Hi, university labs keep asking us for a small quadcopter that maps with a lidar indoors and in tunnels, where there is no satellite signal. I'd like us to build one to order, about 20 a year, each for a single lab. Their software expects a Livox Mid-360 (65 x 65 x 60 mm, 265 g, four M3 holes on 48 x 36 mm, sees from -7 to +52 degrees) and a RealSense D435i (90 x 25 x 25 mm, two M3 holes 45 mm apart). The camera should look forward and 20 to 40 degrees down. It also carries a Jetson Orin NX class computer and our own inertial module. The labs own six-cell packs: 22.2 V, 4,000 mAh, 138 x 43 x 41 mm, 510 g.

I need ten minutes of hover with those sensors, and room for another 0.2 kg of the customer's kit. Keep it under 2.6 kg before that kit. It has to go into a 520 x 520 x 360 mm case ready to fly. Design for 3 g in manoeuvres and landings. Sites are dry but dusty, with stones up to 30 mm on the floor. It will touch walls: at 1 m/s, fully loaded, no blade may hit anything. If it ends up on its back, the lidar should survive. Maps go bad when things shake, so at most half of the frame's vibration in hover may reach the lidar.

Students will break it, so changing a motor should take 15 minutes with hand tools and no soldering. The parts we have made for us, so not the sensors, drives or bought electronics, should stay below 1,200 euros a machine, including any tooling spread over the first year.

# The design

**What the machine must lift**

The parts add up to about 2.36 kg, over my first budget of 2.1 kg. With 0.2 kg of customer's kit that makes 2.56 kg, or 25 N. Four rotors at 16 N give 64 N, about 2.5 times the loaded weight, which leaves enough for control in a narrow tunnel.

Three loads size the structure. A rotor pulls 16 N up at the end of its arm. Pack and payload push on their tray with 0.71 x 9.81 x 3 = 21 N. A 3 g landing is 75 N; if two legs catch it, each takes 38 N.

**Propellers against the case and the clock**

I choose three-blade propellers of 190 mm on a 300 mm motor diagonal. Neighbouring motors are then 212 mm apart, with 22 mm between blade tips. Over the guards the machine is about 468 mm wide.

A 229 mm propeller with the same gaps would need about 545 mm and miss the case. A 152 mm one fits easily, but hover power rises roughly as the diameter falls. The rotors' share would go from about 400 to 500 W, and the pack would last little over eight minutes. Folding arms would allow bigger propellers, but they add play just where stiffness is needed.

**A clear view for the lidar**

The lidar looks mostly upward, so under the frame it would stare into the rotors. It goes on top, with its base 240.5 mm above the floor. Its lowest beam passes the guards' outer edge at about 245 mm, and their highest screws end near 226 mm.

Two crossed arches of 3 mm 7075 aluminium stand over it, 26 mm clear of the dome and 24.6 mm at the tape round their crossing, in case the machine lands on its back. Each of their four ribs hides about 3.5 degrees of the view near the horizon and 6 at its top. A solid hoop round the lidar would protect it better and blind it all round. Stones set the arches' height. The dome's top is at 240.5 + 60 = 300.5 mm; in a cage of 322 mm it would lie only 21.5 mm inside, within reach of a 30 mm stone. The cage is therefore 342 mm high, which leaves 18 mm spare in the case.

On its back the machine tips about 29 degrees, onto the screws of a guard link. A rib then meets the floor 58 mm above the dome's centre and 15 mm to its side, measured on the upright machine. With the dome's radius of 21 mm, that leaves 58 x cos 29° + 15 x sin 29° - 21 = 37 mm between dome and floor: 7 mm more than the stone, for the give of ribs and dampers.

**Arms that stay above rotor speed**

At 16,000 rpm a rotor shakes its arm at 267 Hz. Strength hardly matters: at the outer frame screw, 16 N x 69.5 mm on a drilled section of 1,767 mm4 gives about 6 MPa, and a landing's 38 N at the foot, 56 mm out, about 12. Stiffness decides.

The arm is a 10 x 20 mm tube of 6063 aluminium with 1 mm walls. Clamped at that screw and carrying 0.13 kg, it sways sideways at about 330 Hz. A 10 mm square tube would reach only about 240 Hz, even with a perfect clamp. Two 1.5 mm plates of 6061 hold the arms top and bottom, 20 mm apart, so the electronics fit between and above them. Turned tubes inside the arms take the screws' clamp.

The plates give a little. I estimate the arms' lowest bending mode at about 274 Hz, only just above the rotors. The whole frame twists at perhaps 135 Hz, which the rotors pass through as they spool up and whenever thrust drops to about 0.7 of hover. Both need a test. Unless it shows a wider gap than 7 Hz at full speed, the frame plates must be thicker or the flight controller's limit of 16,000 rpm must come down before release.

Carbon would be the usual choice. About 350 g of aluminium would become some 200 g, but the mass limit doesn't need that, and aluminium sheet and tube serve the cost aim better.

**Drives and supply**

Each rotor sits directly on a size 2810 outrunner of 900 rpm/V. That gives 0.0106 N m per ampere. Hover takes 0.076 N m at about 9,700 rpm, against 0.12 N m continuous. Full thrust takes 0.21 N m, or 20 A, so it is for bursts only. The speed controller's limit of 25 A gives 0.26 N m. A gearbox would add mass and wear for torque that isn't needed. Two shielded 684 bearings carry each shaft.

Hover draws about 430 W in all. The pack holds 22.2 x 4 = 88.8 Wh; with a sixth kept back, that is 10.3 minutes, or 10.1 with the electronics at their full 37.5 W instead of 30.

At full thrust the pack gives about 77 A, and the speed controller allows 4 x 25 = 100 A. An 80 A fuse would be too close, as a blown fuse drops the machine, so the power board has a fast one of 125 A. If pack and leads have 25 milliohms, a dead short draws some 900 A. The 10 AWG leads take that for about 0.8 s before they are 150 degrees hotter, so I choose a fuse whose data sheet has it open within 0.3 s at 900 A. An XT90 plug is the only isolator.

Nothing cuts the supply in flight when the pack sags: the flight controller warns, then lands. After that the electronics' 30 W would empty the last sixth in half an hour, and a flattened pack can burn on its next charge. So the power board switches its converters off once the pack has been below 18 V and 5 A for ten seconds; hover takes 19 A, so the rotors are then at rest. The speed controller still draws a little. The manual therefore has the pack unplugged after every flight, and one found below 18 V is not charged again.

**Keeping the shake off the sensors**

Hover shakes the frame at 162 Hz. Eight hollow silicone balls of about 4.9 N/mm each carry the lidar and its plate, 0.3 kg together. They bounce at √(39,200 / 0.3) / 2π = 58 Hz and pass about 0.15 of the frame's bounce. Rocking is worse, perhaps 0.3 to 0.4. Feet three times as stiff would bounce at 100 Hz and pass about 0.6, too much for the brief.

The lidar's 2 mm carrier is aluminium, to lead its heat into the rotors' draught. Four softer balls carry the flight controller, at about 49 Hz. Our inertial module is screwed straight to the lower plate, so it follows the frame exactly but feels all its vibration. Whether its readings still make good maps is open; if not, it needs a damped mount.

**Guards only where walls are**

A full ring of 124 mm radius would pass 26 mm from the aircraft's centre, straight through the electronics. I use 154 degrees of ring on the outside of each rotor, on three spokes, and join neighbours with flat links. Blade tips have 25 mm to the ring, and the spokes run about 17 mm below the blades.

A loaded bump at 1 m/s brings 1.3 J. I estimate that a guard takes about 2.2 J before a spoke reaches a blade. The motor's screws clamp metal sleeves and a metal seat, so the nylon can't creep and loosen them.

**Legs, pack and payload**

Each leg is two 2 mm plates of 7075, one on each side of the arm, closing to 2.4 mm apart at the foot. That braces them sideways; one thin plate alone would have no such brace. The feet stand 193 mm apart.

The tray hangs 93.5 mm above the floor. The strap's tail and the coiled camera lead hang into that space, down to about 43 mm, so stones of 30 mm pass. The pack lies across the rear and the computer hangs in front of it, behind the camera. Extra kit is tied to the tray through its windows; there is no fixed hole pattern for it.

**Made without tooling**

Twenty machines can't pay for moulds. Frame plates, legs, motor plates, seats, arches and the lidar's carrier are laser-cut flat, and only the legs are bent. Deck, tray, links and controller plates carry little and are routed from phenolic laminate, which also insulates. Arms are sawn and drilled in a jig. Guards, the camera's bracket and the foot spacers are printed in PA12, where curved spokes and a 30 degree face cost nothing extra. Posts, dampers, sleeves and screws are catalogue items.

**Leads, assembly and repair**

Three wires run along each arm to a keyed plug beside the frame. The lidar's lead bows behind the deck, slack enough to leave the dampers free and too short to reach a blade.

Arms go onto the lower plate and are screwed down one by one, then comes the upper plate. The power electronics are soldered and tested on the bench as one unit, whose speed controller drops in through a hatch in that plate. Camera, computer, tray, legs, deck, lidar, guards and motors follow, and the propellers and pack go on last.

To change a motor, take off the propeller, cut one cable tie, pull the plug and undo four screws. Deck, lidar and cage lift off together after four screws and the lidar's lead.

**Check against the brief**

- Sensors, computer, inertial module and pack: met; all have their places, and the bay takes packs up to 150 x 46 x 43 mm.
- Camera angle: met, 30 degrees down.
- Ten minutes of hover: 10.1 to 10.3 by calculation, to be tested; if it falls short, mass must come off. With 0.2 kg extra it falls to about nine, so I have to ask you whether the ten minutes include that kit.
- Payload of 0.2 kg: met on thrust. Room is tight, with 23 mm between the tray and the computer's fan.
- Mass below 2.6 kg: met at about 2.36 kg by adding up parts, to be weighed.
- Case: met, about 468 x 468 x 342 mm.
- 3 g: to be tested; by calculation the arms see only about 12 MPa. Legs, tray and cage are still to be worked out.
- Stones of 30 mm: met, with 43 mm under the strap's tail.
- Dry, dusty sites: dry is met. The motors are open for cooling, and the computer's fan and the circuit boards are open too, so their life in dust is to be tested.
- Wall at 1 m/s: to be tested.
- Landing on its back: to be tested; by calculation the dome stays 7 mm clear of 30 mm stones.
- Half the vibration at the lidar: 0.15 to 0.4 by estimate, to be tested.
- Motor change in 15 minutes: no soldering, provided that spare motors are kept with their plugs already on; the time is to be tested.
- 1,200 euros: not costed; the parts made for us, power board included, must be priced before release. Aluminium in place of carbon, flat laser-cut pieces, routed laminate and printed nylon serve it.

design.py (build123d, millimetres) builds the pieces and their assembly, and ends with product, the parts list, where each made piece names the folder of its shop programs. Its other words: bodies: what moves as one, the first standing still; joins: how the copies of a body hold; joints: a tree, each at 0 in the pose drawn; cables: drawn only; order: each copy with the way it comes from, and how far; show: about six seconds of the product at work; in_place: wound, tied or threaded where it sits; yearly: how many are made in a year; spec: the ratings, loads, sizes and flows of such a product; turn: leaves its place by turning; drives: what moves each axis; tools: tool points with their payload; balances: it walks, flies, swims or balances. Part 1 of 3:

FILE: design.py
"""Research quadcopter with a lidar: 300 mm between the motors, 190 mm propellers, six cells. The nose points to -y."""
import math

from build123d import *


# ---- Plates and screws
LAMINATE = "phenolic laminate"
FRAME_SHEET, ARM_TUBE = "aluminium 6061-T6", "aluminium 6063-T6"
STIFF_SHEET = "aluminium 7075-T6"
PLATE, FRAME_T = 2, 1.5
M3, M3_HOLE, M3_CLOSE, M3_HEAD, M3_NUT = 3, 3.4, 3.2, 5.7, 5.5
INSERT_D, INSERT_L, INSERT_HOLE_L = 4, 4, 6.5
SPACER_D, SLEEVE_L, GLUE_GAP = 6, 3, 0.1
CORNER_R, LEAD_IN = 5, 0.3

# ---- Levels above the floor
TRAY_Z, TRAY_POST_L, DECK_POST_L, DAMPER_GAP = 93.5, 60, 50, 8
ARM_W, ARM_H, ARM_WALL, ARM_CORNER = 10, 20, 1, 0.5
LOWER_Z = TRAY_Z + PLATE + TRAY_POST_L
ARM_Z = LOWER_Z + FRAME_T
UPPER_Z = ARM_Z + ARM_H
BAY_Z = UPPER_Z + FRAME_T
DECK_Z = BAY_Z + DECK_POST_L
CARRIER_Z = DECK_Z + PLATE + DAMPER_GAP
LIDAR_Z = CARRIER_Z + PLATE

# ---- Places along each arm, from the centre
ARM_ANGLES = (225, 135, 45, 315)
ARM_FROM, ARM_TO = 37, 180
DECK_POST_R, TRAY_POST_R, LOBE_R, ARM_TIE_R, MOTOR_R = 42.5, 80.5, 90.5, 92.75, 150
LEG_BOLT_R, LEG_BOLT_Z = (105, 120), 168
CRUSH_D, CRUSH_THREAD, SPIGOT_D, SPIGOT_L, SPIGOT_HOLE = 5.5, 8, 4, 1.2, 4.2
PHASE_D, PHASE_LANE = 1.8, 4  # the arm's tie leaves this lane for the motor's leads
MR60, MR60_PINS, MR60_MOUTH_R, MR60_SOCKET, MR60_NOSE, MR60_GRIP = (23, 8.4), 7, 65, 17, 8, 12  # keyed three-pole motor plugs, beside the arms in the frame's open sides

# ---- Frame plates and tray
FRAME_HALF, LOBE_W, WAIST_R, NOSE_Y = 52, 22, 25, -73  # outline seen from above
VENT, STACK = 20, 30.5  # STACK: the standard 30.5 x 30.5 controller pattern
FRONT_HOLE, REAR_HOLE = (-13, -44), (17, 41)  # their grommets pass a finished lead's JST GH plug (9.9 across corners) or XT30 (11.4)
RUBBER_GROMMET_HOLE = 16  # hole in the panel
RUBBER_GROMMET_T = 1.5  # panel thickness
RUBBER_GROMMET_BORE = 12  # bore, for the cable
RUBBER_GROMMET_OD = 21  # flange diameter
RUBBER_GROMMET_F = 2  # flange thickness, each side
RUBBER_GROMMET_H = 5.5  # height over all
RUBBER_GROMMET_SKIN = 0  # skin that closes the bore at the outer face, 0 if open
HATCH, HATCH_CORNER = (52, 51), 8  # the power unit drops in through it
SIDE_WINDOW, SIDE_WINDOW_X = (12, 22), 40
TIE_SLOT, LASH_SLOT, TIE_STRIP, LASH_TILT = (6.5, 3.5), (9, 3.5), 6, 45
LIDAR_TIE_X, BRANCH_TIE_Y, LOOM_TIE_X, LIDAR_LEAD_D, BRANCH_D, LOOM_W, LOOM_D = -24.5, 22, -6, 5, 2.6, 4.7, 2
COIL_AT, COIL_SLOT_X = (-83, -14, 87.5), -54
SOCKET_NOTCH_X, SOCKET_NOTCH_W, SOCKET_EAR, SOCKET_SCREW = 39, 26, 5, (57.5, 18)  # the battery socket lies in a notch between two ears of the upper plate
TRAY_SIDE, TRAY_WINDOW, TRAY_WINDOWS = 124, (20, 59), [(-29, -22), (29, -22)]  # a driver reaches the computer's screws through the windows
TRAY_REAR_WINDOW, TRAY_REAR_X = (20, 20), 30
MOTOR_PLATE, MOTOR_PLATE_SHIFT = (48, 22), 3

# ---- Legs
FOOT_R, FOOT_D = 136.5, 14
FOOT_Z = FOOT_D / 2
LEG_BEND_Z, LEG_BEND_R, LEG_LEAN = 153, 8, 1.5
LEG_TOP = 175.5
# corners of the leg: along the arm, height, radius
LEG_OUTLINE = [(132, 7, 0), (112, 104, 150), (104, 150, 12), (95, 158, 4), (95, LEG_TOP, 3), (127, LEG_TOP, 3), (127, 157, 40), (123.5, 119, 100), (141.5, 7, 0)]

# ---- Motors and propellers
MOTOR_D, MOTOR_BASE_D, MOTOR_BASE_H, MOTOR_H, MOTOR_PCD = 34, 30, 4, 25, 19
STATOR_D, STATOR_FROM, STATOR_H, TUBE_D, TUBE_H, TEETH, MAGNETS = 28, 8, 10, 11.5, 18.5, 12, 14
BEARING_BORE, BEARING_D, BEARING_W, BEARING_Z = 4, 9, 4, (3, 14.5)  # 684 bearings
END_PLAY = 0.1
BELL_FROM, BELL_TO, BELL_BORE, CAP_TO, SEAT_D = 5.5, 19.5, 31.6, 23.5, 13
STUD_D, STUD_L = 5, 17.5
PROP_HUB_D, PROP_HUB_H, PROP_NUT_H = 14, 8.5, 7
# blade stations: radius, chord, angle, thickness
BLADE = [(4.5, 7, 32, 3.6), (14, 12.5, 31, 2.8), (26, 18, 27, 2.1), (40, 20.5, 20.5, 1.7), (55, 19, 15, 1.4), (70, 15.5, 12, 1.1), (82, 11.5, 10.5, 0.9), (90, 7.5, 9.5, 0.7), (95, 2.5, 9, 0.5)]
BLADE_ANGLES = (-14, 60, 48, 14)

# ---- Guards
HUB_D, HUB_H, HUB_BORE, HUB_BOLT_HOLE = 41, 9, 35.5, 7
MOTOR_SEAT_D, MOTOR_SEAT_HOLE, MOTOR_SEAT_HOLE_R = 42, 8, 15  # lightening holes
HUB_FLOOR = FRAME_T + SLEEVE_L
MOTOR_Z = UPPER_Z + HUB_FLOOR
RING_R, RING_W, RING_H, RING_HALF, RING_TILT, RING_Z = 124, 7, 9.5, 77, 8, 22
RING_GROOVE, GROOVE_FROM, GROOVE_TO = (3.4, 6.5), 5, 62  # between the spokes the ring is a channel, open below
SPOKE_W, SPOKE_H, SPOKE_BEND, SPOKE_ANGLE = 7.5, 6.5, 14, 68
FLARE = [(15, 5.5, 4.6), (7, 9, 4.6), (0, 18, 3.6)]  # a spoke widens into the ring: distance from the ring, width, depth
MIDDLE_SPOKE = [(17, 5.2), (36, 8), (53, 6), (63, 9.5), (100, 6.5), (RING_R, RING_Z)]  # radius, height
SIDE_SPOKE = [(17, 5.2), (36, 8.5), (53, 7), (63, 11), (104, 11.5), (RING_R, 33)]
BOSS_D, BOSS_ANGLE, BOSS_FROM, BOSS_TO = 9, 74, 31, 40.5
LINK_W, LINK_T = 8.5, 5
RING_CENTRE = (RING_R * (1 - math.cos(math.radians(RING_TILT))), 0, RING_Z + RING_R * math.sin(math.radians(RING_TILT)))
BOSS_X = RING_CENTRE[0] + RING_R * math.cos(math.radians(BOSS_ANGLE)) * math.cos(math.radians(RING_TILT))
BOSS_Y = RING_R * math.sin(math.radians(BOSS_ANGLE))
LINK_PITCH = (MOTOR_R + BOSS_X - BOSS_Y) * math.sqrt(2)
LINK_R = (MOTOR_R + BOSS_X + BOSS_Y) / math.sqrt(2)

# ---- Deck, dampers, lidar and cage
DECK_SIDE, DECK_WINDOW, DECK_WINDOW_CORNER = 104, (44, 56), 4  # a driver reaches the lidar's four screws through the window
DAMPER_D, DAMPER_NECK, DAMPER_FLANGE, DAMPER_LIP, DAMPER_BORE = 10.5, 6.5, 9, 1.4, 3.6
DAMPER_WALL = 1  # the lidar's dampers are hollow, so that it bounces and rocks well below the rotors' speed in hover
SOFT_WALL, SOFT_SEAT = 0.6, 7.6  # the flight controller's dampers are thin hollow balls: 1.3 N/mm each under 55 g is about 50 Hz, against 162 Hz in hover
DAMPER_OUT, DAMPER_ACROSS = 40.5, 10
LIDAR_DAMPERS = [p for a in (-DAMPER_OUT, DAMPER_OUT) for b in (-DAMPER_ACROSS, DAMPER_ACROSS) for p in ((a, b), (b, a))]
CARRIER_SIDE, EAR_MARGIN = 60, 6.5
LIDAR_SIDE, LIDAR_H, LIDAR_CORNER, LIDAR_WALL_H, LIDAR_SEAM = 65, 60, 8, 23, 4
LIDAR_NECK_Z, LIDAR_RING_D, LIDAR_RING_Z, DOME_D = 32.5, 55, 39, 42
LIDAR_SHOULDER = [(LIDAR_WALL_H, LIDAR_SIDE, LIDAR_CORNER), (25.7, 63.8, 8.5), (28, 60.5, 11), (29.6, 56, 18), (31, 52.6, 24.5), (LIDAR_NECK_Z, 51.4, 25.5)]  # height, width, corner
LIDAR_HOLES, LIDAR_SOCKET_Z = (36, 48), 14  # the Mid-360's four M3 holes and its M12 socket
LIDAR_NICK, LIDAR_NICK_PITCH, LIDAR_NICK_Z = (1, 6), 28, 27.5
LENS_D, LENS_AT, LENS_RISE, LENS_ANGLE = 13, 16.6, 33, -98
ARCH_T, ARCH_W, ARCH_R, ARCH_H, ARCH_SLOT, CROWN_H = 3, 9, 59, 109, 3.25, 11  # on its back, the dome stays clear of 30 mm stones
ARCH_KNEES = [(ARCH_R, 57, 35), (44, 85, 70), (24, ARCH_H, 26)]  # radius, height, rounding
CUBE, CUBE_L, CUBE_R, CUBE_OFFSET = 10, 12, 52, 2.5
WRAP_D, WRAP_W, WRAP_H, WRAP_Z = 27, 12, 16.5, 103.5

# ---- Electronics bay
SPACER_SHORT, SPACER_STUD, SPACER_LONG, STACK_POST_L, BOARD_T, ESC_T = 8, 6, 6, 15, 1.6, 1.5
ESC_Z = ARM_Z + SPACER_SHORT
BOARD_Z = ESC_Z + ESC_T + STACK_POST_L
BOARD, BOARD_LEFT, BOARD_TAB, BOARD_SHELF, BOARD_NOTCH, BOARD_HOLE = (52, 72), -36, 13, -25, (21, 19), 3.2
BATTERY_PIN_X, DRIVE_LEAD_X, LEAD_D, WIRE_HOLE = 45, -19, 5.2, 3.8  # 10 AWG
BASE_Z = BOARD_Z + BOARD_T + SPACER_LONG
FLOAT_Z = BASE_Z + PLATE + DAMPER_GAP
FLOAT_DAMPERS, FLOAT_SPINE, FLOAT_SLOT_W = (54, 84), 42, 14
FOAM_T, FLIGHT_CONTROLLER = 1, (39, 54, 17)
FC_Z = FLOAT_Z + PLATE + FOAM_T
FC_SOCKETS, FC_SPARE = [(-9, -4), (-7, -21), (9, 8), (9, 19)], [(9, -21), (-9, 8), (-9, 19), (9, -4)]  # power, receiver, speed controller, computer
CAP_D, CAP_L, CAP_SEAT = 10, 20, 4.8
BULK_CAP, RAIL_CAP = (0, -44), (33, -19)
LIDAR_OUT, COMPUTER_OUT, FC_OUT, BULK_PADS, RAIL_PADS = (BOARD_LEFT + 3.5, 7), (22.7, 31), (BOARD_LEFT + 3.5, -5.5), (-1.5, -32.5), (29, -19)  # where leads meet the power board
ESC, ESC_PAD_X = (44, 48), (4, 9, 14)
IMU, IMU_AT, IMU_HOLES, IMU_THREAD = (24, 21, 11), (-7, 40), 16, 5.5
RECEIVER, RECEIVER_AT = (22, 13, 5), (8, -40)
AERIAL, AERIAL_TIPS = (31, 1.6, 1.6), [(225, 117, 112), (315, 121, 87)]  # arm, radius and height of the tip, which is taped to the leg
SIGNAL_PLUG, SIGNAL_DEPTH, PLUG_GRIP = (9, 4, 6), 4, 0.04  # JST GH; the contacts' spring grips each plug
XT90, XT90_PINS, XT90_BACK, XT90_MOUTH, XT90_NOSE, XT90_GRIP, SHROUD = (20.8, 10.4), 10.9, 2.5, 24.6, 10, 12, 0.8  # XT90PW-M angled board socket
CONSOLE_PLUG, CONSOLE_AT = (7.7, 9.8, 5.7), (50, -27, 133)  # JST XH, three ways

# ---- Computer
STANDOFF_L, COMPUTER_HOLES = 15, [(x, y) for x in (-29, 29) for y in (-48, 4)]
CARRIER_BOARD, COMPUTER_Y, MODULE, COOLER = (72, 58), -22, (69.6, 45, 5), (62, 39, 15)
COMPUTER_Z = LOWER_Z - STANDOFF_L - BOARD_T
COMPUTER_LEFT, COMPUTER_BACK = -CARRIER_BOARD[0] / 2, COMPUTER_Y + CARRIER_BOARD[1] / 2
COOLER_SCREWS, COOLER_SEAT, SOCKET_H = [(-25, 0), (25, 0)], 3.5, 2.4
RJ45_AT, USB_AT, XT30_X, SERIAL_X, SERIAL_Z = (-34, 8), (-15, 5), -17, (-2, 13), 5
RJ45_NOSE, USB_A_NOSE, XT30_NOSE, USB_C_NOSE = (11.7, 8, 12), (12, 4.5, 9), (9, 4.4, 6), (8.3, 2.5, 6.6)  # the standards' sizes

# ---- Depth camera and its bracket
CAMERA_TILT, CAMERA_BACK, CAMERA_HOLES = 30, (0, -65.5, 152), 45  # the D435's two M3 holes
CAMERA_ROWS = [(0, 85, 20), (1.5, 88.6, 23.6), (5, 90, 25), (13, 89.6, 24.4), (21, 87.6, 21.6), (25, 85.5, 18.8)]  # depth, width, height
CAMERA_L, GLASS, GLASS_T, USB_DEPTH = 25, (82, 15.4), 1, 6
CAMERA_LENSES, CAMERA_LENS_D, PROJECTOR = (-32.5, -11, 17.5, 32.5), 7, (19, 13)
BRACKET_W, BRACKET_BACK, BRACKET_SCREWS, BRACKET_SCREW_Y, BRACKET_WALL = 62, -55, 24, -64, 3
TIE_W, TIE_T, TIE_HEAD, BRACKET_TIE_Z = 2.5, 1, (4.2, 5, 2.7), 168

# ---- Battery and strap
# The bay takes packs up to 150 long, 46 wide and 43 high, between the computer, its plugs and the rear posts
BATTERY, BATTERY_Y, BATTERY_CORNER, PAD_T = (138, 43, 41), 30.5, 3, 1
BATTERY_Z = TRAY_Z + PLATE + PAD_T
STRAP_W, STRAP_T, STRAP_SLOT, TAIL_SLOT_Y = 20, 1.2, (26, 3.5), -54
BUCKLE, BUCKLE_BAR, BUCKLE_AT = (25, 10), 2.8, 3
# the strap's spare length: x, y, z and roll
STRAP_TAIL = [(0, 22, TRAY_Z - 0.8, 0), (1, 14, 91, 2), (5, 8, 83, 12), (11, 4, 72, 24), (17, -2, 60, 31), (20.5, -11, 51.5, 34), (21, -22, 49, 35), (18, -34, 53, 33),
              (11.5, -44, 63, 28), (4, -51.5, 78, 18), (-1, TAIL_SLOT_Y, 94, 9), (-3.5, TAIL_SLOT_Y - 0.5, 108, 4), (-4.5, TAIL_SLOT_Y, 122, 2)]

UP = (Align.CENTER, Align.CENTER, Align.MIN)
DOWN = (Align.CENTER, Align.CENTER, Align.MAX)
FLIP = Rot(180, 0, 0)


def polar(r, angle):
    return r * math.cos(math.radians(angle)), r * math.sin(math.radians(angle))


def on_arms(r):
    return [polar(r, a) for a in ARM_ANGLES]


def grid(w, h):
    return [(x * w / 2, y * h / 2) for x in (-1, 1) for y in (-1, 1)]


def rounded_polygon(corners):
    """A face through corners (x, y, radius)."""
    with BuildSketch() as shape:
        with BuildLine():
            Polyline([c[:2] for c in corners], close=True)
        make_face()
        for x, y, radius in corners:
            if radius:
                fillet(shape.vertices().sort_by_distance((x, y, 0))[0], radius)
    return shape.sketch if shape.faces()[0].normal_at().Z > 0 else Sketch([-shape.faces()[0]])


def coiled(turn):
    """A point of the flattened coil of spare lead, so many degrees along it."""
    along, across = 20 * math.cos(math.radians(turn)), 16 * math.sin(math.radians(turn))
    return Vector(COIL_AT) + Vector(along, across, 8 - turn / 80).rotate(Axis.Y, -45)


def leg_gap(z):
    """From the arm's middle plane to a leg plate's inner face."""
    return ARM_W / 2 - max(LEG_BEND_Z - z, 0) * math.tan(math.radians(LEG_LEAN))


# ======== Frame
def frame_outline(nose):
    """Four lobes that carry the arms, with waisted sides; with a nose, the front is straight."""
    corners = []
    for angle in sorted(ARM_ANGLES):
        waist = FRAME_HALF * math.sqrt(2) - LOBE_W / 2
        for r, across, radius in ((waist, -LOBE_W / 2, WAIST_R), (LOBE_R, -LOBE_W / 2, CORNER_R), (LOBE_R, LOBE_W / 2, CORNER_R), (waist, LOBE_W / 2, WAIST_R)):
            p = Vector(r, across).rotate(Axis.Z, angle)
            if nose and p.Y < -abs(p.X):
                if r == LOBE_R:
                    corners.append((math.copysign(LOBE_R * math.sqrt(2) + NOSE_Y, p.X), NOSE_Y, CORNER_R))
            else:
                corners.append((p.X, p.Y, radius))
    return rounded_polygon(corners)


def make_lower_plate():
    outline = frame_outline(nose=False)
    with BuildPart() as plate:
        with BuildSketch():
            add(outline)
            RectangleRounded(VENT, VENT, CORNER_R, mode=Mode.SUBTRACT)
            with GridLocations(2 * SIDE_WINDOW_X, 0, 2, 1):
                RectangleRounded(*SIDE_WINDOW, CORNER_R, mode=Mode.SUBTRACT)
            with Locations(REAR_HOLE):
                Circle(RUBBER_GROMMET_HOLE / 2, mode=Mode.SUBTRACT)
            with Locations((LIDAR_TIE_X, TIE_SLOT_OUT)):
                SlotOverall(*TIE_SLOT, mode=Mode.SUBTRACT)
        extrude(amount=FRAME_T)
        with Locations(*on_arms(DECK_POST_R), *on_arms(TRAY_POST_R)):
            Hole(SPIGOT_HOLE / 2)
        with Locations(*grid(STACK, STACK), *COMPUTER_HOLES, *IMU_SCREWS):
            Hole(M3_HOLE / 2)
    return plate.part


def make_upper_plate():
    outline, tip, side = frame_outline(nose=True), SOCKET_SCREW[0] + SOCKET_EAR, SOCKET_SCREW[1] + SOCKET_EAR
    with BuildPart() as plate:
        with BuildSketch() as shape:
            add(outline)
            Rectangle(tip, 2 * side, align=(Align.MIN, Align.CENTER))
            with Locations((SOCKET_NOTCH_X, 0)):
                Rectangle(tip, SOCKET_NOTCH_W, align=(Align.MIN, Align.CENTER), mode=Mode.SUBTRACT)
            fillet([v for v in shape.vertices() if v.X > 0 and abs(v.Y) < side + 1], 2.5)
            RectangleRounded(*HATCH, HATCH_CORNER, mode=Mode.SUBTRACT)
            with Locations(FRONT_HOLE, REAR_HOLE):
                Circle(RUBBER_GROMMET_HOLE / 2, mode=Mode.SUBTRACT)
            with Locations((0, TIE_SLOT_OUT)):
                SlotOverall(*LASH_SLOT, mode=Mode.SUBTRACT)  # for the ties on the lidar's lead and its 12 V branch
            with Locations((-TIE_SLOT_OUT, BRANCH_TIE_Y)):
                SlotOverall(*TIE_SLOT, rotation=90, mode=Mode.SUBTRACT)
            with Locations(*[(x, BRACKET_BACK + TIE_SLOT[1] / 2) for x in (-CAMERA_HOLES / 2, CAMERA_HOLES / 2)]):
                SlotOverall(*TIE_SLOT, mode=Mode.SUBTRACT)  # for the bracket's ties
        extrude(amount=FRAME_T)
        with Locations(*on_arms(DECK_POST_R), *on_arms(TRAY_POST_R), *BRACKET_POINTS, *SOCKET_SCREWS):
            Hole(M3_HOLE / 2)
    return plate.part


def make_arm():
    """Along x, measured from the aircraft's centre; the underside is z = 0. Sleeves are bonded into the four large holes."""
    with BuildPart() as arm:
        with BuildSketch(Plane.YZ.offset(ARM_FROM)):
            with Locations((0, ARM_H / 2)):
                RectangleRounded(ARM_W, ARM_H, ARM_CORNER)
                Rectangle(ARM_W - 2 * ARM_WALL, ARM_H - 2 * ARM_WALL, mode=Mode.SUBTRACT)
        extrude(amount=ARM_TO - ARM_FROM)
        with Locations((DECK_POST_R, 0), (TRAY_POST_R, 0)):
            Hole((CRUSH_D + GLUE_GAP) / 2)
        with Locations((MOTOR_R, 0)):
            Hole(M3_HOLE / 2)
        with Locations(*[Pos(r, 0, LEG_BOLT_Z - ARM_Z) * Rot(90, 0, 0) for r in LEG_BOLT_R]):
            Hole((SPACER_D + GLUE_GAP) / 2)
    return arm.part


def make_crush_tube():
    """Takes a frame screw's clamp through the arm. Its spigot locates the arm on the lower plate, and its thread holds it there before the upper plate is on."""
    with BuildPart() as tube:
        Cylinder(CRUSH_D / 2, ARM_H, align=UP)
        Cylinder(SPIGOT_D / 2, SPIGOT_L, align=DOWN)
        chamfer([ends.sort_by(SortBy.RADIUS)[-1] for ends in tube.edges().filter_by(GeomType.CIRCLE).group_by(Axis.Z)[::2]], LEAD_IN)
        Hole(M3 / 2)
        with Locations((0, 0, ARM_H)):
            Hole(M3_CLOSE / 2, ARM_H - CRUSH_THREAD)
    return tube.part


def make_motor_plate():
    """The motor's four screws straddle the arm and clamp it between this plate and the motor's seat; they are set with threadlocker."""
    with BuildPart() as plate:
        with BuildSketch():
            with Locations((MOTOR_PLATE_SHIFT, 0)):
                RectangleRounded(*MOTOR_PLATE, CORNER_R)
        extrude(amount=FRAME_T)
        with Locations((0, 0), *MOTOR_SCREWS):
            Hole(M3_HOLE / 2)
    return plate.part


def make_motor_seat():
    """Bonded under the guard's hub. The motor stands on it through four sleeves and the guard's bolt bears on it, so that no screw clamps nylon."""
    with BuildPart() as seat:
        Cylinder(MOTOR_SEAT_D / 2, FRAME_T, align=UP)
        with Locations((0, 0), *MOTOR_SCREWS):
            Hole(M3_HOLE / 2)
        with PolarLocations(MOTOR_SEAT_HOLE_R, 4):
            Hole(MOTOR_SEAT_HOLE / 2)
    return seat.part


def make_tray():
    with BuildPart() as tray:
        with BuildSketch():
            RectangleRounded(TRAY_SIDE, TRAY_SIDE, CORNER_R)
            with Locations(*TRAY_WINDOWS):
                RectangleRounded(*TRAY_WINDOW, CORNER_R, mode=Mode.SUBTRACT)
            with Locations((-TRAY_REAR_X, BATTERY_Y), (TRAY_REAR_X, BATTERY_Y)):
                RectangleRounded(*TRAY_REAR_WINDOW, CORNER_R, mode=Mode.SUBTRACT)
            with Locations((0, TAIL_SLOT_Y), *[(0, BATTERY_Y + s * (BATTERY[1] + STRAP_SLOT[1]) / 2) for s in (-1, 1)]):
                SlotOverall(*STRAP_SLOT, mode=Mode.SUBTRACT)
            with Locations((COIL_SLOT_X, COIL_AT[1])):
                SlotOverall(*TIE_SLOT, rotation=90, mode=Mode.SUBTRACT)
        extrude(amount=PLATE)
        with Locations(*on_arms(TRAY_POST_R)):
            Hole(M3_HOLE / 2)
    return tray.part


def make_battery_pad():
    with BuildPart() as pad:
        with BuildSketch():
            RectangleRounded(TRAY_SIDE - 8, BATTERY[1] - 2 * BATTERY_CORNER, CORNER_R)
            with Locations((-TRAY_REAR_X, 0), (TRAY_REAR_X, 0)):
                RectangleRounded(*TRAY_REAR_WINDOW, CORNER_R, mode=Mode.SUBTRACT)
        extrude(amount=PAD_T)
    return pad.part


# ======== Legs
def leg_blank():
    """Flat, with the foot's centre at the origin and the leg along +y."""
    outline = rounded_polygon([(r - FOOT_R, z - FOOT_Z, radius) for r, z, radius in LEG_OUTLINE])
    with BuildPart() as leg:
        with BuildSketch() as shape:
            add(outline)
            Circle(FOOT_D / 2)
            fillet([v for v in shape.vertices() if 1 < v.Y < FOOT_D / 2], 3)
        extrude(amount=PLATE)
        with Locations((0, 0), *[(r - FOOT_R, LEG_BOLT_Z - FOOT_Z) for r in LEG_BOLT_R]):
            Hole(M3_CLOSE / 2)
    return leg.part


def make_leg_plate():
    """Its top lies flat on the arm, at z = 0; below the bend it leans in toward -z."""
    outline = leg_blank().faces().sort_by(Axis.Z)[0]
    inner = [(z - FOOT_Z, leg_gap(z) - ARM_W / 2) for z in (-FOOT_D, LEG_BEND_Z, UPPER_Z)]
    side = rounded_polygon([*[(y, z, r) for (y, z), r in zip(inner, (0, LEG_BEND_R, 0))], *[(y, z + PLATE, r) for (y, z), r in zip(inner[::-1], (0, LEG_BEND_R + PLATE, 0))]])
    with BuildPart() as leg:
        with BuildSketch(Plane.YZ):
            add(side)
        extrude(amount=FOOT_R, both=True)
        extrude(outline, amount=ARM_W, both=True, mode=Mode.INTERSECT)
    return leg.part


def make_mirrored_leg_plate():
    plate = make_leg_plate()
    with BuildPart() as leg:
        add(plate)
        mirror(about=Plane.XY, mode=Mode.REPLACE)
    return leg.part


def make_foot_spacer():
    r = FOOT_D / 2 - 0.5
    with BuildPart() as spacer:
        with BuildSketch(Plane.YZ):
            Polygon((-FOOT_D, -leg_gap(FOOT_Z - FOOT_D)), (FOOT_D, -leg_gap(FOOT_Z + FOOT_D)), (FOOT_D, leg_gap(FOOT_Z + FOOT_D)), (-FOOT_D, leg_gap(FOOT_Z - FOOT_D)), align=None)
        extrude(amount=FOOT_D, both=True)
        Cylinder(r, FOOT_D, mode=Mode.INTERSECT)
        Hole(M3_HOLE / 2)
    return spacer.part


# ======== Guards
def spoke(stations):
    with BuildPart() as bar:
        with BuildLine(Plane.XZ) as path:
            FilletPolyline(*stations, radius=SPOKE_BEND)
        with BuildSketch(Plane(path.line @ 0, x_dir=(0, 1, 0), z_dir=path.line % 0)):
            RectangleRounded(SPOKE_W, SPOKE_H, 2)
        sweep(path=path.line)
        for back, width, depth in FLARE:
            with BuildSketch(Plane(path.line @ 1, x_dir=(0, 1, 0), z_dir=path.line % 1).offset(-back)):
                RectangleRounded(width, depth, 1.5)
        loft()
    return bar.part


def make_guard():
    """The motor's axis is z, the arm points along +x, and the arm's top face is z = 0."""
    middle, side = spoke(MIDDLE_SPOKE), spoke(SIDE_SPOKE)
    ring = Pos(*RING_CENTRE) * Rot(0, RING_TILT, 0)
    with BuildPart() as guard:
        with BuildSketch(Plane(ring * Rot(0, 0, -RING_HALF) * Rot(90, 0, 0))):
            with Locations((RING_R, 0)):
                RectangleRounded(RING_W, RING_H, 3.2)
        revolve(axis=Axis(ring), revolution_arc=2 * RING_HALF)
        for start in (-GROOVE_TO, GROOVE_FROM):
            with BuildSketch(Plane(ring * Rot(0, 0, start) * Rot(90, 0, 0))):
                with Locations((RING_R, -RING_H / 2)):
                    SlotOverall(2 * RING_GROOVE[1], RING_GROOVE[0], rotation=90)
            revolve(axis=Axis(ring), revolution_arc=GROOVE_TO - GROOVE_FROM, mode=Mode.SUBTRACT)
        with Locations((BOSS_X, -BOSS_Y, BOSS_FROM), (BOSS_X, BOSS_Y, BOSS_FROM)):
            Cylinder(BOSS_D / 2, BOSS_TO - BOSS_FROM, align=UP)
        add(middle)
        for angle in (-SPOKE_ANGLE, SPOKE_ANGLE):
            add(side, rotation=(0, 0, angle))
        with BuildSketch(Plane.XZ) as hub:
            Polygon((0, FRAME_T), (HUB_D / 2, FRAME_T), (HUB_D / 2, HUB_H), (0, HUB_H), align=None)
            chamfer(hub.vertices().sort_by_distance((HUB_D / 2, HUB_H, 0))[0], LEAD_IN)
        revolve(axis=Axis.Z)
        with Locations((0, 0, HUB_FLOOR)):
            Cylinder(HUB_BORE / 2, 2 * HUB_H, align=UP, mode=Mode.SUBTRACT)
        with Locations((-HUB_D / 2, 0, HUB_FLOOR - 1)):
            Box(HUB_D - MOTOR_BASE_D, ARM_W, HUB_H, align=UP, mode=Mode.SUBTRACT)  # the phase wires leave here
        with Locations(*[(x, y, HUB_FLOOR) for x, y in MOTOR_SCREWS]):
            Hole(SPACER_D / 2 + GLUE_GAP, HUB_FLOOR)
        with Locations((0, 0, HUB_FLOOR)):
            Hole(HUB_BOLT_HOLE / 2, HUB_FLOOR)
        with Locations((BOSS_X, -BOSS_Y, BOSS_TO), (BOSS_X, BOSS_Y, BOSS_TO)):
            CounterSinkHole(INSERT_D / 2, INSERT_D / 2 + LEAD_IN, INSERT_HOLE_L, 90)
    return guard.part


def make_guard_link():
    with BuildPart() as link:
        with BuildSketch():
            SlotCenterToCenter(LINK_PITCH, LINK_W)
        extrude(amount=LINK_T)
        with GridLocations(LINK_PITCH, 0, 2, 1):
            Hole(M3_HOLE / 2)
    return link.part


# ======== Deck, carrier and cage
def make_deck():
    with BuildPart() as deck:
        with BuildSketch():
            RectangleRounded(DECK_SIDE, DECK_SIDE, CORNER_R)
            RectangleRounded(*DECK_WINDOW, DECK_WINDOW_CORNER, mode=Mode.SUBTRACT)
        extrude(amount=PLATE)
        with Locations(*on_arms(DECK_POST_R), *[tuple((c * Pos(-CUBE_OFFSET, 0, 0)).position)[:2] for c in CUBES]):
            Hole(M3_HOLE / 2)
        with Locations(*LIDAR_DAMPERS):
            Hole(DAMPER_NECK / 2)
    return deck.part


def make_lidar_carrier():
    """Aluminium, flat against the lidar's base, to carry its heat into the rotors' draught."""
    ear, tip, half = DAMPER_ACROSS + EAR_MARGIN, DAMPER_OUT + EAR_MARGIN, CARRIER_SIDE / 2
    quarter = [(tip, -ear, 6), (tip, ear, 6), (half, ear, 4), (half, half, 6), (ear, half, 4)]
    outline = rounded_polygon([(*tuple(Vector(x, y).rotate(Axis.Z, a))[:2], r) for a in (0, 90, 180, 270) for x, y, r in quarter])
    with BuildPart() as carrier:
        with BuildSketch():
            add(outline)
        extrude(amount=PLATE)
        with Locations(*grid(*LIDAR_HOLES)):
            Hole(M3_HOLE / 2)
        with Locations(*LIDAR_DAMPERS):
            Hole(DAMPER_NECK / 2)
    return carrier.part


def arch(slot_from_top):
    """Flat, standing on y = 0. The two arches cross in a halving joint."""
    (r0, h0, k0), (r1, h1, k1), (r2, h2, k2) = ARCH_KNEES
    outer = [(r0, 0, 1), (r0, h0, k0), (r1, h1, k1), (r2, h2, k2)]
    inner = [(r2 - 6, h2 - CROWN_H, k2 - ARCH_W), (r1 - 7, h1 - 5, k1 - ARCH_W), (r0 - ARCH_W, h0 - 2, k0 - ARCH_W), (r0 - ARCH_W, 0, 1)]
    other = lambda side: [(-x, y, r) for x, y, r in reversed(side)]
    outline = rounded_polygon(outer + other(outer) + other(inner) + inner)
    with BuildPart() as part:
        with BuildSketch():
            add(outline)
            with Locations((0, ARCH_H if slot_from_top else ARCH_H - CROWN_H)):
                SlotCenterToCenter(CROWN_H, ARCH_SLOT, rotation=90, mode=Mode.SUBTRACT)
        extrude(amount=ARCH_T)
        with Locations(*[(s * (CUBE_R + CUBE_OFFSET), CUBE / 2) for s in (-1, 1)]):
            Hole(M3_HOLE / 2)
    return part.part


def make_lower_arch():
    return arch(slot_from_top=True)


def make_upper_arch():
    return arch(slot_from_top=False)


def make_cage_bracket():
    """Centred; one M3 thread for the deck's screw and one across it for the arch's."""
    with BuildPart() as bracket:
        Box(CUBE_L, CUBE, CUBE)
        with Locations(*CUBE_MOUTHS):
            CounterSinkHole(M3 / 2, M3 / 2 + LEAD_IN, CUBE, 90)
    return bracket.part


# ======== Electronics bay
def make_controller_plate():
    """Two alike: one on the board stack, and one that floats above it on four dampers."""
    x, y, spine = FLOAT_DAMPERS[0] / 2 + EAR_MARGIN, FLOAT_DAMPERS[1] / 2, FLOAT_SPINE / 2
    side = [(spine, y - EAR_MARGIN, 4), (x, y - EAR_MARGIN, 6), (x, y + EAR_MARGIN, 6)]
    half = [(a, -b, r) for a, b, r in reversed(side)] + side
    outline = rounded_polygon(half + [(-a, -b, r) for a, b, r in half])
    with BuildPart() as plate:
        with BuildSketch():
            add(outline)
            with GridLocations(0, 2 * (y - EAR_MARGIN), 1, 2):
                SlotOverall(STACK, FLOAT_SLOT_W, mode=Mode.SUBTRACT)  # lightening, and a way for leads
        extrude(amount=PLATE)
        with Locations(*grid(STACK, STACK)):
            Hole(M3_HOLE / 2)
        with Locations(*grid(*FLOAT_DAMPERS)):
            Hole(DAMPER_NECK / 2)
    return plate.part


def make_controller_pad():  # double-sided foam tape
    with BuildPart() as pad:
        with BuildSketch():
            RectangleRounded(FLIGHT_CONTROLLER[0] - 3, FLIGHT_CONTROLLER[1] - 4, 3)
        extrude(amount=FOAM_T)
    return pad.part


def make_power_board():
    """The right tab carries the battery socket and is screwed to the upper plate; the left one carries two sockets clear of the controller plate. The speed controller's loom rises through the notch."""
    x, y, tip, lug, side = BOARD[0] / 2, BOARD[1] / 2, SOCKET_SCREW[0] + SOCKET_EAR, SOCKET_SCREW[0] - SOCKET_EAR, SOCKET_SCREW[1] + SOCKET_EAR
    right = [(x, -y), (x, BOARD_SHELF), (tip, BOARD_SHELF), (tip, side), (lug, side), (lug, BOARD_TAB), (BOARD_NOTCH[0], BOARD_TAB), BOARD_NOTCH, (x, BOARD_NOTCH[1]), (x, y)]
    left = [(-x, y), (-x, BOARD_TAB), (BOARD_LEFT, BOARD_TAB), (BOARD_LEFT, -BOARD_TAB), (-x, -BOARD_TAB), (-x, -y)]
    outline = rounded_polygon([(*corner, 2) for corner in right + left])
    with BuildPart() as board:
        with BuildSketch():
            add(outline)
        extrude(amount=BOARD_T)
        with Locations(*grid(STACK, STACK), *SOCKET_SCREWS):
            Hole(BOARD_HOLE / 2)
        with Locations((BATTERY_PIN_X, 0), (DRIVE_LEAD_X, 0)):
            with GridLocations(0, XT90_PINS, 1, 2):
                Hole(WIRE_HOLE / 2)
    return board.part


def make_camera_bracket():
    """In the aircraft's coordinates: it hangs under the upper plate's nose and aims the camera down."""
    face = lambda up, out=0: tuple(CAMERA.from_local_coords((0, up, out)))[1:]
    sine, cosine = math.sin(math.radians(CAMERA_TILT)), math.cos(math.radians(CAMERA_TILT))
    top, bottom = (CAMERA_BACK[1] - NOSE_Y) / sine, -9
    with BuildPart() as bracket:
        with BuildSketch(Plane.YZ):
            Polygon((NOSE_Y, UPPER_Z), face(top), face(bottom), face(bottom, (face(bottom)[0] - BRACKET_BACK) / cosine), (BRACKET_BACK, UPPER_Z), align=None)
        extrude(amount=BRACKET_W / 2, both=True)
        with BuildSketch(Plane.YZ):  # hollowed from behind
            Polygon(face(top - 1, -BRACKET_WALL), face(bottom + BRACKET_WALL, -BRACKET_WALL), face(bottom + BRACKET_WALL, -CAMERA_L), (0, face(top - 1, -BRACKET_WALL)[1]), align=None)
        extrude(amount=CAMERA_HOLES / 2 - 2 * BRACKET_WALL, both=True, mode=Mode.SUBTRACT)
        for x in (-CAMERA_HOLES / 2, CAMERA_HOLES / 2):
            with Locations(CAMERA.location * Pos(x, 0, -BRACKET_WALL)):
                Cylinder(M3_HOLE / 2, BRACKET_WALL, align=UP, mode=Mode.SUBTRACT)
                Cylinder(3.25, CAMERA_L, align=DOWN, mode=Mode.SUBTRACT)
            with Locations((x, BRACKET_SCREW_Y, BRACKET_TIE_Z)):
                Box(TIE_W + 1, CAMERA_L, TIE_T + 1, align=DOWN, mode=Mode.SUBTRACT)
        with Locations(*[(x, y, UPPER_Z) for x, y in BRACKET_POINTS]):
            CounterSinkHole(INSERT_D / 2, INSERT_D / 2 + LEAD_IN, INSERT_HOLE_L, 90)
    return bracket.part


# ======== Bought: motor, propeller and nut
def make_motor_base():
    with BuildPart() as base:
        with BuildSketch():
            Circle(MOTOR_BASE_D / 2)
            with PolarLocations(MOTOR_BASE_D / 2, 3, -90, 270):
                Circle(4.5, mode=Mode.SUBTRACT)  # cooling air
        extrude(amount=MOTOR_BASE_H)
        Cylinder(TUBE_D / 2, TUBE_H, align=UP)
        Hole(BEARING_D / 2 - 1)
        Hole(BEARING_D / 2, BEARING_Z[0] + BEARING_W)
        with Locations((0, 0, TUBE_H)):
            Hole(BEARING_D / 2, BEARING_W)
        with Locations(*MOTOR_SCREWS):
            Hole(M3 / 2)
    return base.part


def make_motor_stator():
    with BuildPart() as stator:
        with BuildSketch(Plane.XY.offset(STATOR_FROM)):
            Circle(STATOR_D / 2)
            Circle(STATOR_D / 2 - 0.9, mode=Mode.SUBTRACT)
            with PolarLocations(STATOR_D / 2, TEETH, 180 / TEETH):
                Rectangle(3, 1.6, mode=Mode.SUBTRACT)  # slot openings
            with PolarLocations(10.5, TEETH):
                Rectangle(6, 2)
            Circle(8)
            Circle(TUBE_D / 2, mode=Mode.SUBTRACT)
        extrude(amount=STATOR_H)
    return stator.part


def make_motor_windings():
    with BuildPart() as coil:
        with BuildSketch(Plane.YZ.offset(8.3)):
            with Locations((0, STATOR_FROM + STATOR_H / 2)):
                RectangleRounded(4.1, STATOR_H + 4, 1.6)
                Rectangle(2, STATOR_H, mode=Mode.SUBTRACT)
        extrude(amount=4.4)
    with BuildPart() as windings:
        with PolarLocations(0, TEETH):
            add(coil.part)
        with BuildSketch(Plane.XY.offset(STATOR_FROM - 2.8)):  # the phases' links under the coils
            Circle(11.5)
            Circle(9.5, mode=Mode.SUBTRACT)
        extrude(amount=1.4)
    return windings.part


def make_motor_bearing():
    with BuildPart() as bearing:
        Cylinder(BEARING_D / 2, BEARING_W, align=UP)
        Hole(BEARING_BORE / 2 + 0.02)
        for z in (0, BEARING_W - 0.3):  # the shields lie below the rings' faces
            with BuildSketch(Plane.XY.offset(z)):
                Circle(BEARING_D / 2 - 0.7)
                Circle(BEARING_BORE / 2 + 0.8, mode=Mode.SUBTRACT)
            extrude(amount=0.3, mode=Mode.SUBTRACT)
    return bearing.part


def make_motor_bell():
    with BuildPart() as bell:
        with BuildSketch(Plane.XY.offset(BELL_FROM)):
            Circle(MOTOR_D / 2)
            Circle(BELL_BORE / 2, mode=Mode.SUBTRACT)
        extrude(amount=BELL_TO - BELL_FROM)
    return bell.part


def make_motor_magnets():
    with BuildPart() as magnets:
        with BuildSketch(Plane.XY.offset(STATOR_FROM - 0.5)):
            Circle(BELL_BORE / 2)
            Circle(STATOR_D / 2 + 0.3, mode=Mode.SUBTRACT)
            with PolarLocations(STATOR_D / 2 + 0.5, MAGNETS):
                Rectangle(1.8, 1.2, mode=Mode.SUBTRACT)
        extrude(amount=STATOR_H + 1)
    return magnets.part


def make_motor_cap():
    with BuildPart() as cap:
        with BuildSketch(Plane.XZ):
            Polygon((BEARING_BORE / 2, BELL_TO), (4.5, BELL_TO), (5.5, CAP_TO - 2), (BELL_BORE / 2, CAP_TO - 2), (BELL_BORE / 2, BELL_TO), (MOTOR_D / 2, BELL_TO), (MOTOR_D / 2, CAP_TO - 0.8),
                    (MOTOR_D / 2 - 0.8, CAP_TO), (SEAT_D / 2, CAP_TO), (SEAT_D / 2, MOTOR_H), (BEARING_BORE / 2, MOTOR_H), align=None)
        revolve(axis=Axis.Z)
        with BuildSketch(Plane.XY.offset(BELL_TO)):
            with PolarLocations(11, 6):
                RectangleRounded(6.5, 7, 2.2)  # air windows between six spokes
        extrude(amount=MOTOR_H, mode=Mode.SUBTRACT)
    return cap.part


def make_motor_shaft():
    """With its retaining screw under the lower bearing, and the propeller's M5 stud."""
    r, stud, tip = BEARING_BORE / 2, STUD_D / 2, MOTOR_H + STUD_L
    with BuildPart() as shaft:
        with BuildSketch(Plane.XZ):
            Polygon((0, 1), (r + 0.7, 1), (r + 0.7, BEARING_Z[0] - END_PLAY), (r, BEARING_Z[0] - END_PLAY), (r, TUBE_H + END_PLAY), (r + 0.7, TUBE_H + END_PLAY), (r + 0.7, BELL_TO), (r, BELL_TO), (r, MOTOR_H),
                    (stud, MOTOR_H), (stud, tip - 0.6), (stud - 0.6, tip), (0, tip), align=None)
        revolve(axis=Axis.Z)
    return shaft.part


def propeller(hand):
    """hand 1 lifts when it turns anticlockwise, seen from above."""
    with BuildPart() as blade:
        for r, chord, angle, thick in BLADE:
            at = lambda along, up: tuple(Vector(hand * (0.45 - along) * chord, up).rotate(Axis.Z, hand * angle) + Vector(0, PROP_HUB_H / 2))[:2]
            with BuildSketch(Plane.YZ.offset(r)):
                with BuildLine():
                    Spline(at(0, 0), at(0.1, 0.48 * thick), at(0.35, 0.72 * thick), at(0.7, 0.5 * thick), at(1, 0))
                    Spline(at(1, 0), at(0.7, -0.12 * thick), at(0.35, -0.28 * thick), at(0.1, -0.26 * thick), at(0, 0))
                make_face()
        loft()
    with BuildPart() as prop:
        Cylinder(PROP_HUB_D / 2, PROP_HUB_H, align=UP)
        with PolarLocations(0, 3):
            add(blade.part)
        Hole(STUD_D / 2 + 0.03)
    return prop.part


def make_propeller_ccw():
    return propeller(1)


def make_propeller_cw():
    return propeller(-1)


def make_propeller_nut():
    with BuildPart() as nut:
        with BuildSketch():
            RegularPolygon(4, 6, major_radius=False)
        extrude(amount=PROP_NUT_H - 1.8)
        Cylinder(5.9, 1, align=UP)
        with Locations((0, 0, 1)):
            Cone(5.9, 3.9, 1, align=UP)
        Cylinder(3.8, PROP_NUT_H, align=UP)
        fillet(nut.edges().group_by(Axis.Z)[-1], 0.9)
        Hole(STUD_D / 2)
    return nut.part


# ======== Bought: lidar
def make_lidar_case():
    with BuildPart() as case:
        with BuildSketch():
            RectangleRounded(LIDAR_SIDE, LIDAR_SIDE, LIDAR_CORNER)
        extrude(amount=LIDAR_WALL_H)
        for height, width, corner in LIDAR_SHOULDER:  # the shoulder flows up into the neck
            with BuildSketch(Plane.XY.offset(height)):
                RectangleRounded(width, width, corner)
        loft()
        chamfer(case.edges().group_by(Axis.Z)[0], 0.6)
        with BuildSketch(Plane.XY.offset(LIDAR_SEAM)):  # the seam of the bottom lid
            Rectangle(2 * LIDAR_SIDE, 2 * LIDAR_SIDE)
            RectangleRounded(LIDAR_SIDE - 0.8, LIDAR_SIDE - 0.8, LIDAR_CORNER - 0.4, mode=Mode.SUBTRACT)
        extrude(amount=0.4, mode=Mode.SUBTRACT)
        with Locations((0, 0, LIDAR_SEAM + 2)):  # cooling fins on both sides
            with GridLocations(LIDAR_SIDE, 4, 2, 11):
                Box(5, 2.2, LIDAR_WALL_H, align=UP, mode=Mode.SUBTRACT)
        with Locations((0, LIDAR_NICK[1] / 2 - LIDAR_SIDE / 2, LIDAR_NICK_Z)):  # two nicks in the front shoulder
            with GridLocations(LIDAR_NICK_PITCH, 0, 2, 1):
                Box(*LIDAR_NICK, LIDAR_NECK_Z - LIDAR_NICK_Z, align=UP, mode=Mode.SUBTRACT)
        with BuildSketch(Plane.XY.offset(LIDAR_NECK_Z)):  # the fluted ring round the dome
            Circle(LIDAR_RING_D / 2)
            with PolarLocations(LIDAR_RING_D / 2, 44):
                Rectangle(1.6, 1.3, mode=Mode.SUBTRACT)
        extrude(amount=LIDAR_RING_Z - LIDAR_NECK_Z)
        with Locations((0, 0, LIDAR_RING_Z)):
            Hole(4.03, 14)  # the scanner's bearing
        with Locations(Pos(0, LIDAR_SIDE / 2, LIDAR_SOCKET_Z) * Rot(-90, 0, 0)):
            Cylinder(7.5, 2, align=UP)
            Cylinder(6, 10, align=UP)  # M12 x 1 socket
        with Locations(*grid(*LIDAR_HOLES)):
            Hole(M3 / 2, 5)
    return case.part


def make_lidar_dome():
    with BuildPart() as dome:
        with Locations((0, 0, LIDAR_H - DOME_D / 2)):
            Sphere(DOME_D / 2)
            Sphere(DOME_D / 2 - 1.2, mode=Mode.SUBTRACT)
        split(bisect_by=Plane.XY.offset(LIDAR_RING_Z))
    return dome.part


def make_lidar_scanner():
    with BuildPart() as scanner:
        with Locations((0, 0, LIDAR_RING_Z)):
            Sphere(DOME_D / 2 - 2.2)
        split(bisect_by=Plane.XY.offset(LIDAR_RING_Z + 0.5))
        with Locations((0, 0, LIDAR_RING_Z + 1)):
            Cylinder(4, 14.96, align=DOWN)
        with Locations(LENS):
            Cylinder(LENS_D / 2, 5, align=UP, mode=Mode.SUBTRACT)
    return scanner.part


def make_lidar_lens():
    with BuildPart() as lens:
        Cylinder(LENS_D / 2, 1.6, align=UP)
        fillet(lens.edges().group_by(Axis.Z)[-1], 0.8)
    return lens.part


def make_lidar_plug():  # angled M12 plug along z, its lead leaves toward +y
    with BuildPart() as plug:
        with BuildSketch():
            Circle(7.5)
            with PolarLocations(7.5, 16):
                Rectangle(0.8, 1, mode=Mode.SUBTRACT)
        extrude(amount=11)
        Cylinder(6.2, 24, align=UP)
        with Locations(Pos(0, -7, 24) * Rot(-90, 0, 0)):
            Cylinder(6.5, 19, align=UP)
            with Locations((0, 0, 19)):
                Cone(6.5, 3.4, 8, align=UP)
        Hole(6, 7)
    return plug.part


# ======== Bought: depth camera; its back is z = 0 and it looks along +z
def make_camera_case():
    with BuildPart() as case:
        for depth, width, height in CAMERA_ROWS[1:]:
            with BuildSketch(Plane.XY.offset(depth)):
                SlotOverall(width, height)
        loft()
        for depth, width, height in CAMERA_ROWS[:2]:
            with BuildSketch(Plane.XY.offset(depth)):
                SlotOverall(width, height)
        loft()
        with BuildSketch(Plane.XY.offset(CAMERA_L)):
            SlotOverall(*GLASS)
        extrude(amount=-GLASS_T, mode=Mode.SUBTRACT)
        with BuildSketch(Plane.XY.offset(3.5)):  # vents above and below
            with GridLocations(2.9, CAMERA_ROWS[2][2], 22, 2):
                Rectangle(1.4, 5)
        extrude(amount=5, mode=Mode.SUBTRACT)
        with GridLocations(CAMERA_HOLES, 0, 2, 1):
            Hole(M3 / 2, 4)
        with Locations(Pos(0, -CAMERA_ROWS[2][2] / 2, 15) * Rot(90, 0, 0)):
            Hole(6.35 / 2, 7)  # 1/4-20 tripod thread
        with BuildSketch(USB_SOCKET):
            SlotOverall(*USB_C_NOSE[:2])  # USB-C
        extrude(amount=USB_C_NOSE[2], both=True, mode=Mode.SUBTRACT)
    return case.part


def make_camera_glass():
    with BuildPart() as glass:
        with BuildSketch():
            SlotOverall(*GLASS)
            with Locations(*[(x, 0) for x in CAMERA_LENSES]):
                Circle(CAMERA_LENS_D / 2, mode=Mode.SUBTRACT)
        extrude(amount=GLASS_T)
        with BuildSketch(Plane.XY.offset(GLASS_T)):
            with Locations((CAMERA_LENSES[1], 0)):
                SlotOverall(*PROJECTOR)
            with Locations((CAMERA_LENSES[0], 0), (CAMERA_LENSES[2], 0)):
                Circle(CAMERA_LENS_D / 2 + 1.5)
        extrude(amount=-0.3, mode=Mode.SUBTRACT)
    return glass.part

def make_camera_lens():
    with BuildPart() as lens:
        with BuildSketch(Plane.XZ):
            Polygon((0, 0), (CAMERA_LENS_D / 2, 0), (CAMERA_LENS_D / 2, 0.9), (2.6, 0.9), (1.9, 0.4), (1.2, 0.8), (0, 0.9), align=None)
        revolve(axis=Axis.Z)
    return lens.part


# ======== Bought: electronics
def make_flight_controller():
    with BuildPart() as unit:
        with BuildSketch():
            RectangleRounded(*FLIGHT_CONTROLLER[:2], 3)
        extrude(amount=FLIGHT_CONTROLLER[2])
        chamfer(unit.edges().group_by(Axis.Z)[-1], 1)
        with Locations(*[(x, y, FLIGHT_CONTROLLER[2]) for x, y in FC_SOCKETS + FC_SPARE]):
            Box(*SIGNAL_PLUG[:2], SIGNAL_DEPTH, align=DOWN, mode=Mode.SUBTRACT)
    return unit.part


def make_speed_controller():
    with BuildPart() as unit:
        with BuildSketch():
            RectangleRounded(*ESC, 2)
        extrude(amount=ESC_T)
        with GridLocations(3.9, 6.5, 6, 4):  # 24 transistors underneath
            Box(3.2, 5.2, 1, align=DOWN)
        with Locations((0, 0, ESC_T)):
            Box(22, 36, 2, align=UP)
            with GridLocations(3.4, 0, 7, 1):  # the heat sink's fins
                Box(1.4, 36, 5.5, align=UP)
            with Locations(*[(s * x, t * (ESC[1] / 2 - 2), 0) for x in ESC_PAD_X for s in (-1, 1) for t in (-1, 1)]):
                Box(3.4, 3.4, 0.5, align=UP)  # phase pads
            with Locations(*[(DRIVE_LEAD_X, s * XT90_PINS / 2, 0) for s in (-1, 1)]):
                Box(5.5, 5.5, 0.5, align=UP)  # supply pads
            with Locations((ESC[0] / 2 - 3, 0, 0)):
                Box(6, SIGNAL_PLUG[0] + 2, SIGNAL_PLUG[1] + 1.6, align=UP)
        with Locations(ESC_SOCKET):
            Box(*SIGNAL_PLUG[:2], SIGNAL_DEPTH, align=DOWN, mode=Mode.SUBTRACT)
        with Locations(*grid(STACK, STACK)):
            Hole(BOARD_HOLE / 2)
    return unit.part


def make_inertial_module():
    with BuildPart() as unit:
        with BuildSketch():
            RectangleRounded(*IMU[:2], 2)
        extrude(amount=IMU[2])
        chamfer(unit.edges().group_by(Axis.Z)[-1], 0.8)
        with GridLocations(IMU_HOLES, 0, 2, 1):
            Hole(M3 / 2, IMU_THREAD)
        with Locations(IMU_SOCKET):
            Box(*SIGNAL_PLUG[:2], SIGNAL_DEPTH, align=DOWN, mode=Mode.SUBTRACT)
    return unit.part


def make_receiver():
    with BuildPart() as unit:
        Box(*RECEIVER, align=UP)
        fillet(unit.edges().filter_by(Axis.X), 1)
    return unit.part


def make_aerial():
    """Lying on z = 0, with its tip at x = 0."""
    with BuildPart() as aerial:
        Box(*AERIAL, align=(Align.MAX, Align.CENTER, Align.MIN))
        fillet(aerial.edges().filter_by(Axis.X), 0.4)
    return aerial.part


def make_computer_board():
    """In the aircraft's x and y; the carrier board's underside is z = 0."""
    with BuildPart() as board:
        with BuildSketch():
            with Locations((0, COMPUTER_Y)):
                RectangleRounded(*CARRIER_BOARD, 2)
        extrude(amount=BOARD_T)
        with Locations((0, 0, BOARD_T)):
            with Locations((3, COMPUTER_Y)):
                Box(30, 22, 3, align=UP)  # solid-state drive
            with Locations((COMPUTER_LEFT + 10, RJ45_AT[0])):
                Box(20, 16, 12.8, align=UP)
            with Locations((COMPUTER_LEFT + 7, USB_AT[0])):
                Box(14, 14.5, 7, align=UP)
            with Locations(*[(x, COMPUTER_BACK - 4) for x in (XT30_X, *SERIAL_X)]):
                Box(11.5, 8, 6.8, align=UP)
        for socket, size in ((RJ45_SOCKET, RJ45_NOSE), (USB_A_SOCKET, USB_A_NOSE), (XT30_SOCKET, XT30_NOSE), *[(s, (*SIGNAL_PLUG[:2], SIGNAL_DEPTH)) for s in SERIAL_SOCKETS]):
            with Locations(socket):
                Box(*size, align=DOWN, mode=Mode.SUBTRACT)
        with Locations(*COMPUTER_HOLES):
            Hole(BOARD_HOLE / 2)
        with Locations(*[(x, COMPUTER_Y + y, -SOCKET_H) for x, y in COOLER_SCREWS]):
            Cylinder(SPACER_D / 2, SOCKET_H, align=UP)
            Cylinder(M3 / 2, 5, align=UP, mode=Mode.SUBTRACT)
    return board.part


def make_computer_module():
    with BuildPart() as module:
        with Locations((0, 0, -SOCKET_H)):
            Box(*MODULE[:2], 1.2, align=DOWN)
            Box(30, 26, MODULE[2] - SOCKET_H, align=DOWN)  # the processor
            with Locations(*COOLER_SCREWS):
                Cylinder(SPACER_D / 2, MODULE[2] - SOCKET_H, align=DOWN)
                Hole(BOARD_HOLE / 2)
        with Locations((0, MODULE[1] / 2 - 3, 0)):
            Box(MODULE[0], 6, SOCKET_H, align=DOWN)  # its edge socket
    return module.part


def make_computer_cooler():
    with BuildPart() as cooler:
        Box(*COOLER, align=DOWN)
        fillet(cooler.edges().filter_by(Axis.Z), 2)
        with Locations((0, 0, -2.5)):  # air ways between the fins
            with GridLocations(0, 3, 1, 11):
                Box(COOLER[0], 1.8, 6, align=DOWN, mode=Mode.SUBTRACT)
        with BuildSketch(Plane.XY.offset(-COOLER[2])):  # the fan's inlet
            Circle(17)
            Circle(7, mode=Mode.SUBTRACT)
            with PolarLocations(12, 7):
                Rectangle(12, 1.6, rotation=20, mode=Mode.SUBTRACT)
        extrude(amount=7.5, mode=Mode.SUBTRACT)
        with Locations(*COOLER_SCREWS):
            Cylinder(4.5, COOLER[2], align=DOWN)
        with Locations(*[Pos(x, y, -COOLER[2]) * FLIP for x, y in COOLER_SCREWS]):
            CounterBoreHole(BOARD_HOLE / 2, 3.25, COOLER[2] - COOLER_SEAT)
    return cooler.part


def make_capacitor():
    """Lying along x on a bead of silicone; the leads leave at x = 0."""
    with BuildPart() as can:
        with Locations(Pos(0, 0, CAP_SEAT) * Rot(0, 90, 0)):
            Cylinder(CAP_D / 2, CAP_L, align=UP)
        fillet(can.edges().filter_by(GeomType.CIRCLE), 0.7)
        with Locations(Pos(CAP_L, 0, CAP_SEAT) * Rot(0, 90, 0)):
            Hole(CAP_D / 2 - 1.4, 0.3)
        split(bisect_by=Plane.XY)
    return can.part


def make_battery():
    with BuildPart() as battery:
        Box(*BATTERY, align=UP)
        fillet(battery.edges(), BATTERY_CORNER)
    return battery.part


def make_battery_strap():
    """In the aircraft's coordinates: closed round the battery and the tray, with the spare length hanging under it."""
    front, back, top = BATTERY_Y - BATTERY[1] / 2, BATTERY_Y + BATTERY[1] / 2, BATTERY_Z + BATTERY[2]
    band = lambda t: rounded_polygon([(front - t, TRAY_Z - t, t), (back + t, TRAY_Z - t, t), (back + t, top + t, BATTERY_CORNER + t), (front - t, top + t, BATTERY_CORNER + t)])
    outer, inner, points, stations = band(STRAP_T), band(0), [Vector(p[:3]) for p in STRAP_TAIL], []
    with BuildPart() as strap:
        for k, (point, (*_, roll)) in enumerate(zip(points, STRAP_TAIL)):
            across = Vector(math.cos(math.radians(roll)), 0, math.sin(math.radians(roll)))
            along = points[min(k + 1, len(points) - 1)] - points[max(k - 1, 0)]
            stations.append(Plane(point, x_dir=across, z_dir=along - across * along.dot(across)))
            with BuildSketch(stations[-1]):
                Rectangle(STRAP_W - 0.4, STRAP_T - 0.2)
        loft()
        with BuildSketch(Plane(stations[BUCKLE_AT].location * Rot(90, 0, 0))):  # the buckle
            RectangleRounded(*BUCKLE, BUCKLE_BAR)
            Rectangle(BUCKLE[0] - 2 * BUCKLE_BAR - 1, BUCKLE[1] - 2 * BUCKLE_BAR, mode=Mode.SUBTRACT)
        extrude(amount=BUCKLE_BAR / 2, both=True)
        with BuildSketch(Plane.YZ):
            add(outer)
        extrude(amount=STRAP_W / 2, both=True)
        with BuildSketch(Plane.YZ):
            add(inner)
        extrude(amount=STRAP_W, both=True, mode=Mode.SUBTRACT)
    return strap.part


def make_battery_socket():
    """It hangs under the power board, z = 0, by its two pins; its mouth opens toward +x."""
    with BuildPart() as socket:
        with Locations((-XT90_BACK, 0)):
            Box(XT90_BACK + XT90_MOUTH, *XT90, align=(Align.MIN, Align.CENTER, Align.MAX))
        fillet(socket.edges().filter_by(Axis.Z).group_by(Axis.X)[0], 4)
        with Locations(XT90_SOCKET):
            Box(*[size - 2 * SHROUD for size in XT90], XT90_NOSE, align=DOWN, mode=Mode.SUBTRACT)
        with GridLocations(0, XT90_PINS, 1, 2):
            Cylinder((WIRE_HOLE - GLUE_GAP) / 2, BOARD_T + 1, align=UP)
    return socket.part


def make_motor_connector():
    """The MR60 socket on the speed controller's leads; its mouth is z = 0. Its key isn't drawn"""
    with BuildPart() as socket:
        Box(*MR60, MR60_SOCKET, align=DOWN)
        fillet(socket.edges().filter_by(Axis.Z), 1)
        Box(*[size - 2 * SHROUD for size in MR60], MR60_NOSE, align=DOWN, mode=Mode.SUBTRACT)
    return socket.part


# ======== Bought: plugs; the socket's mouth is z = 0, and the lead leaves toward +z
def plug(nose, grip, boot=None):
    with BuildPart() as part:
        Box(*grip, align=UP)
        fillet(part.edges().filter_by(Axis.Z), min(grip[:2]) / 4)
        Box(nose[0], nose[1] + PLUG_GRIP, nose[2], align=DOWN)
        if boot:
            with Locations((0, 0, grip[2])):
                Cone(boot[0] / 2 + 0.7, boot[0] / 2, boot[1], align=UP)
    return part.part


def make_battery_plug():
    return plug((*[size - 2 * SHROUD for size in XT90], XT90_NOSE), (*XT90, XT90_GRIP))


def make_motor_plug():
    return plug((*[size - 2 * SHROUD for size in MR60], MR60_NOSE), (*[size - 0.4 for size in MR60], MR60_GRIP))
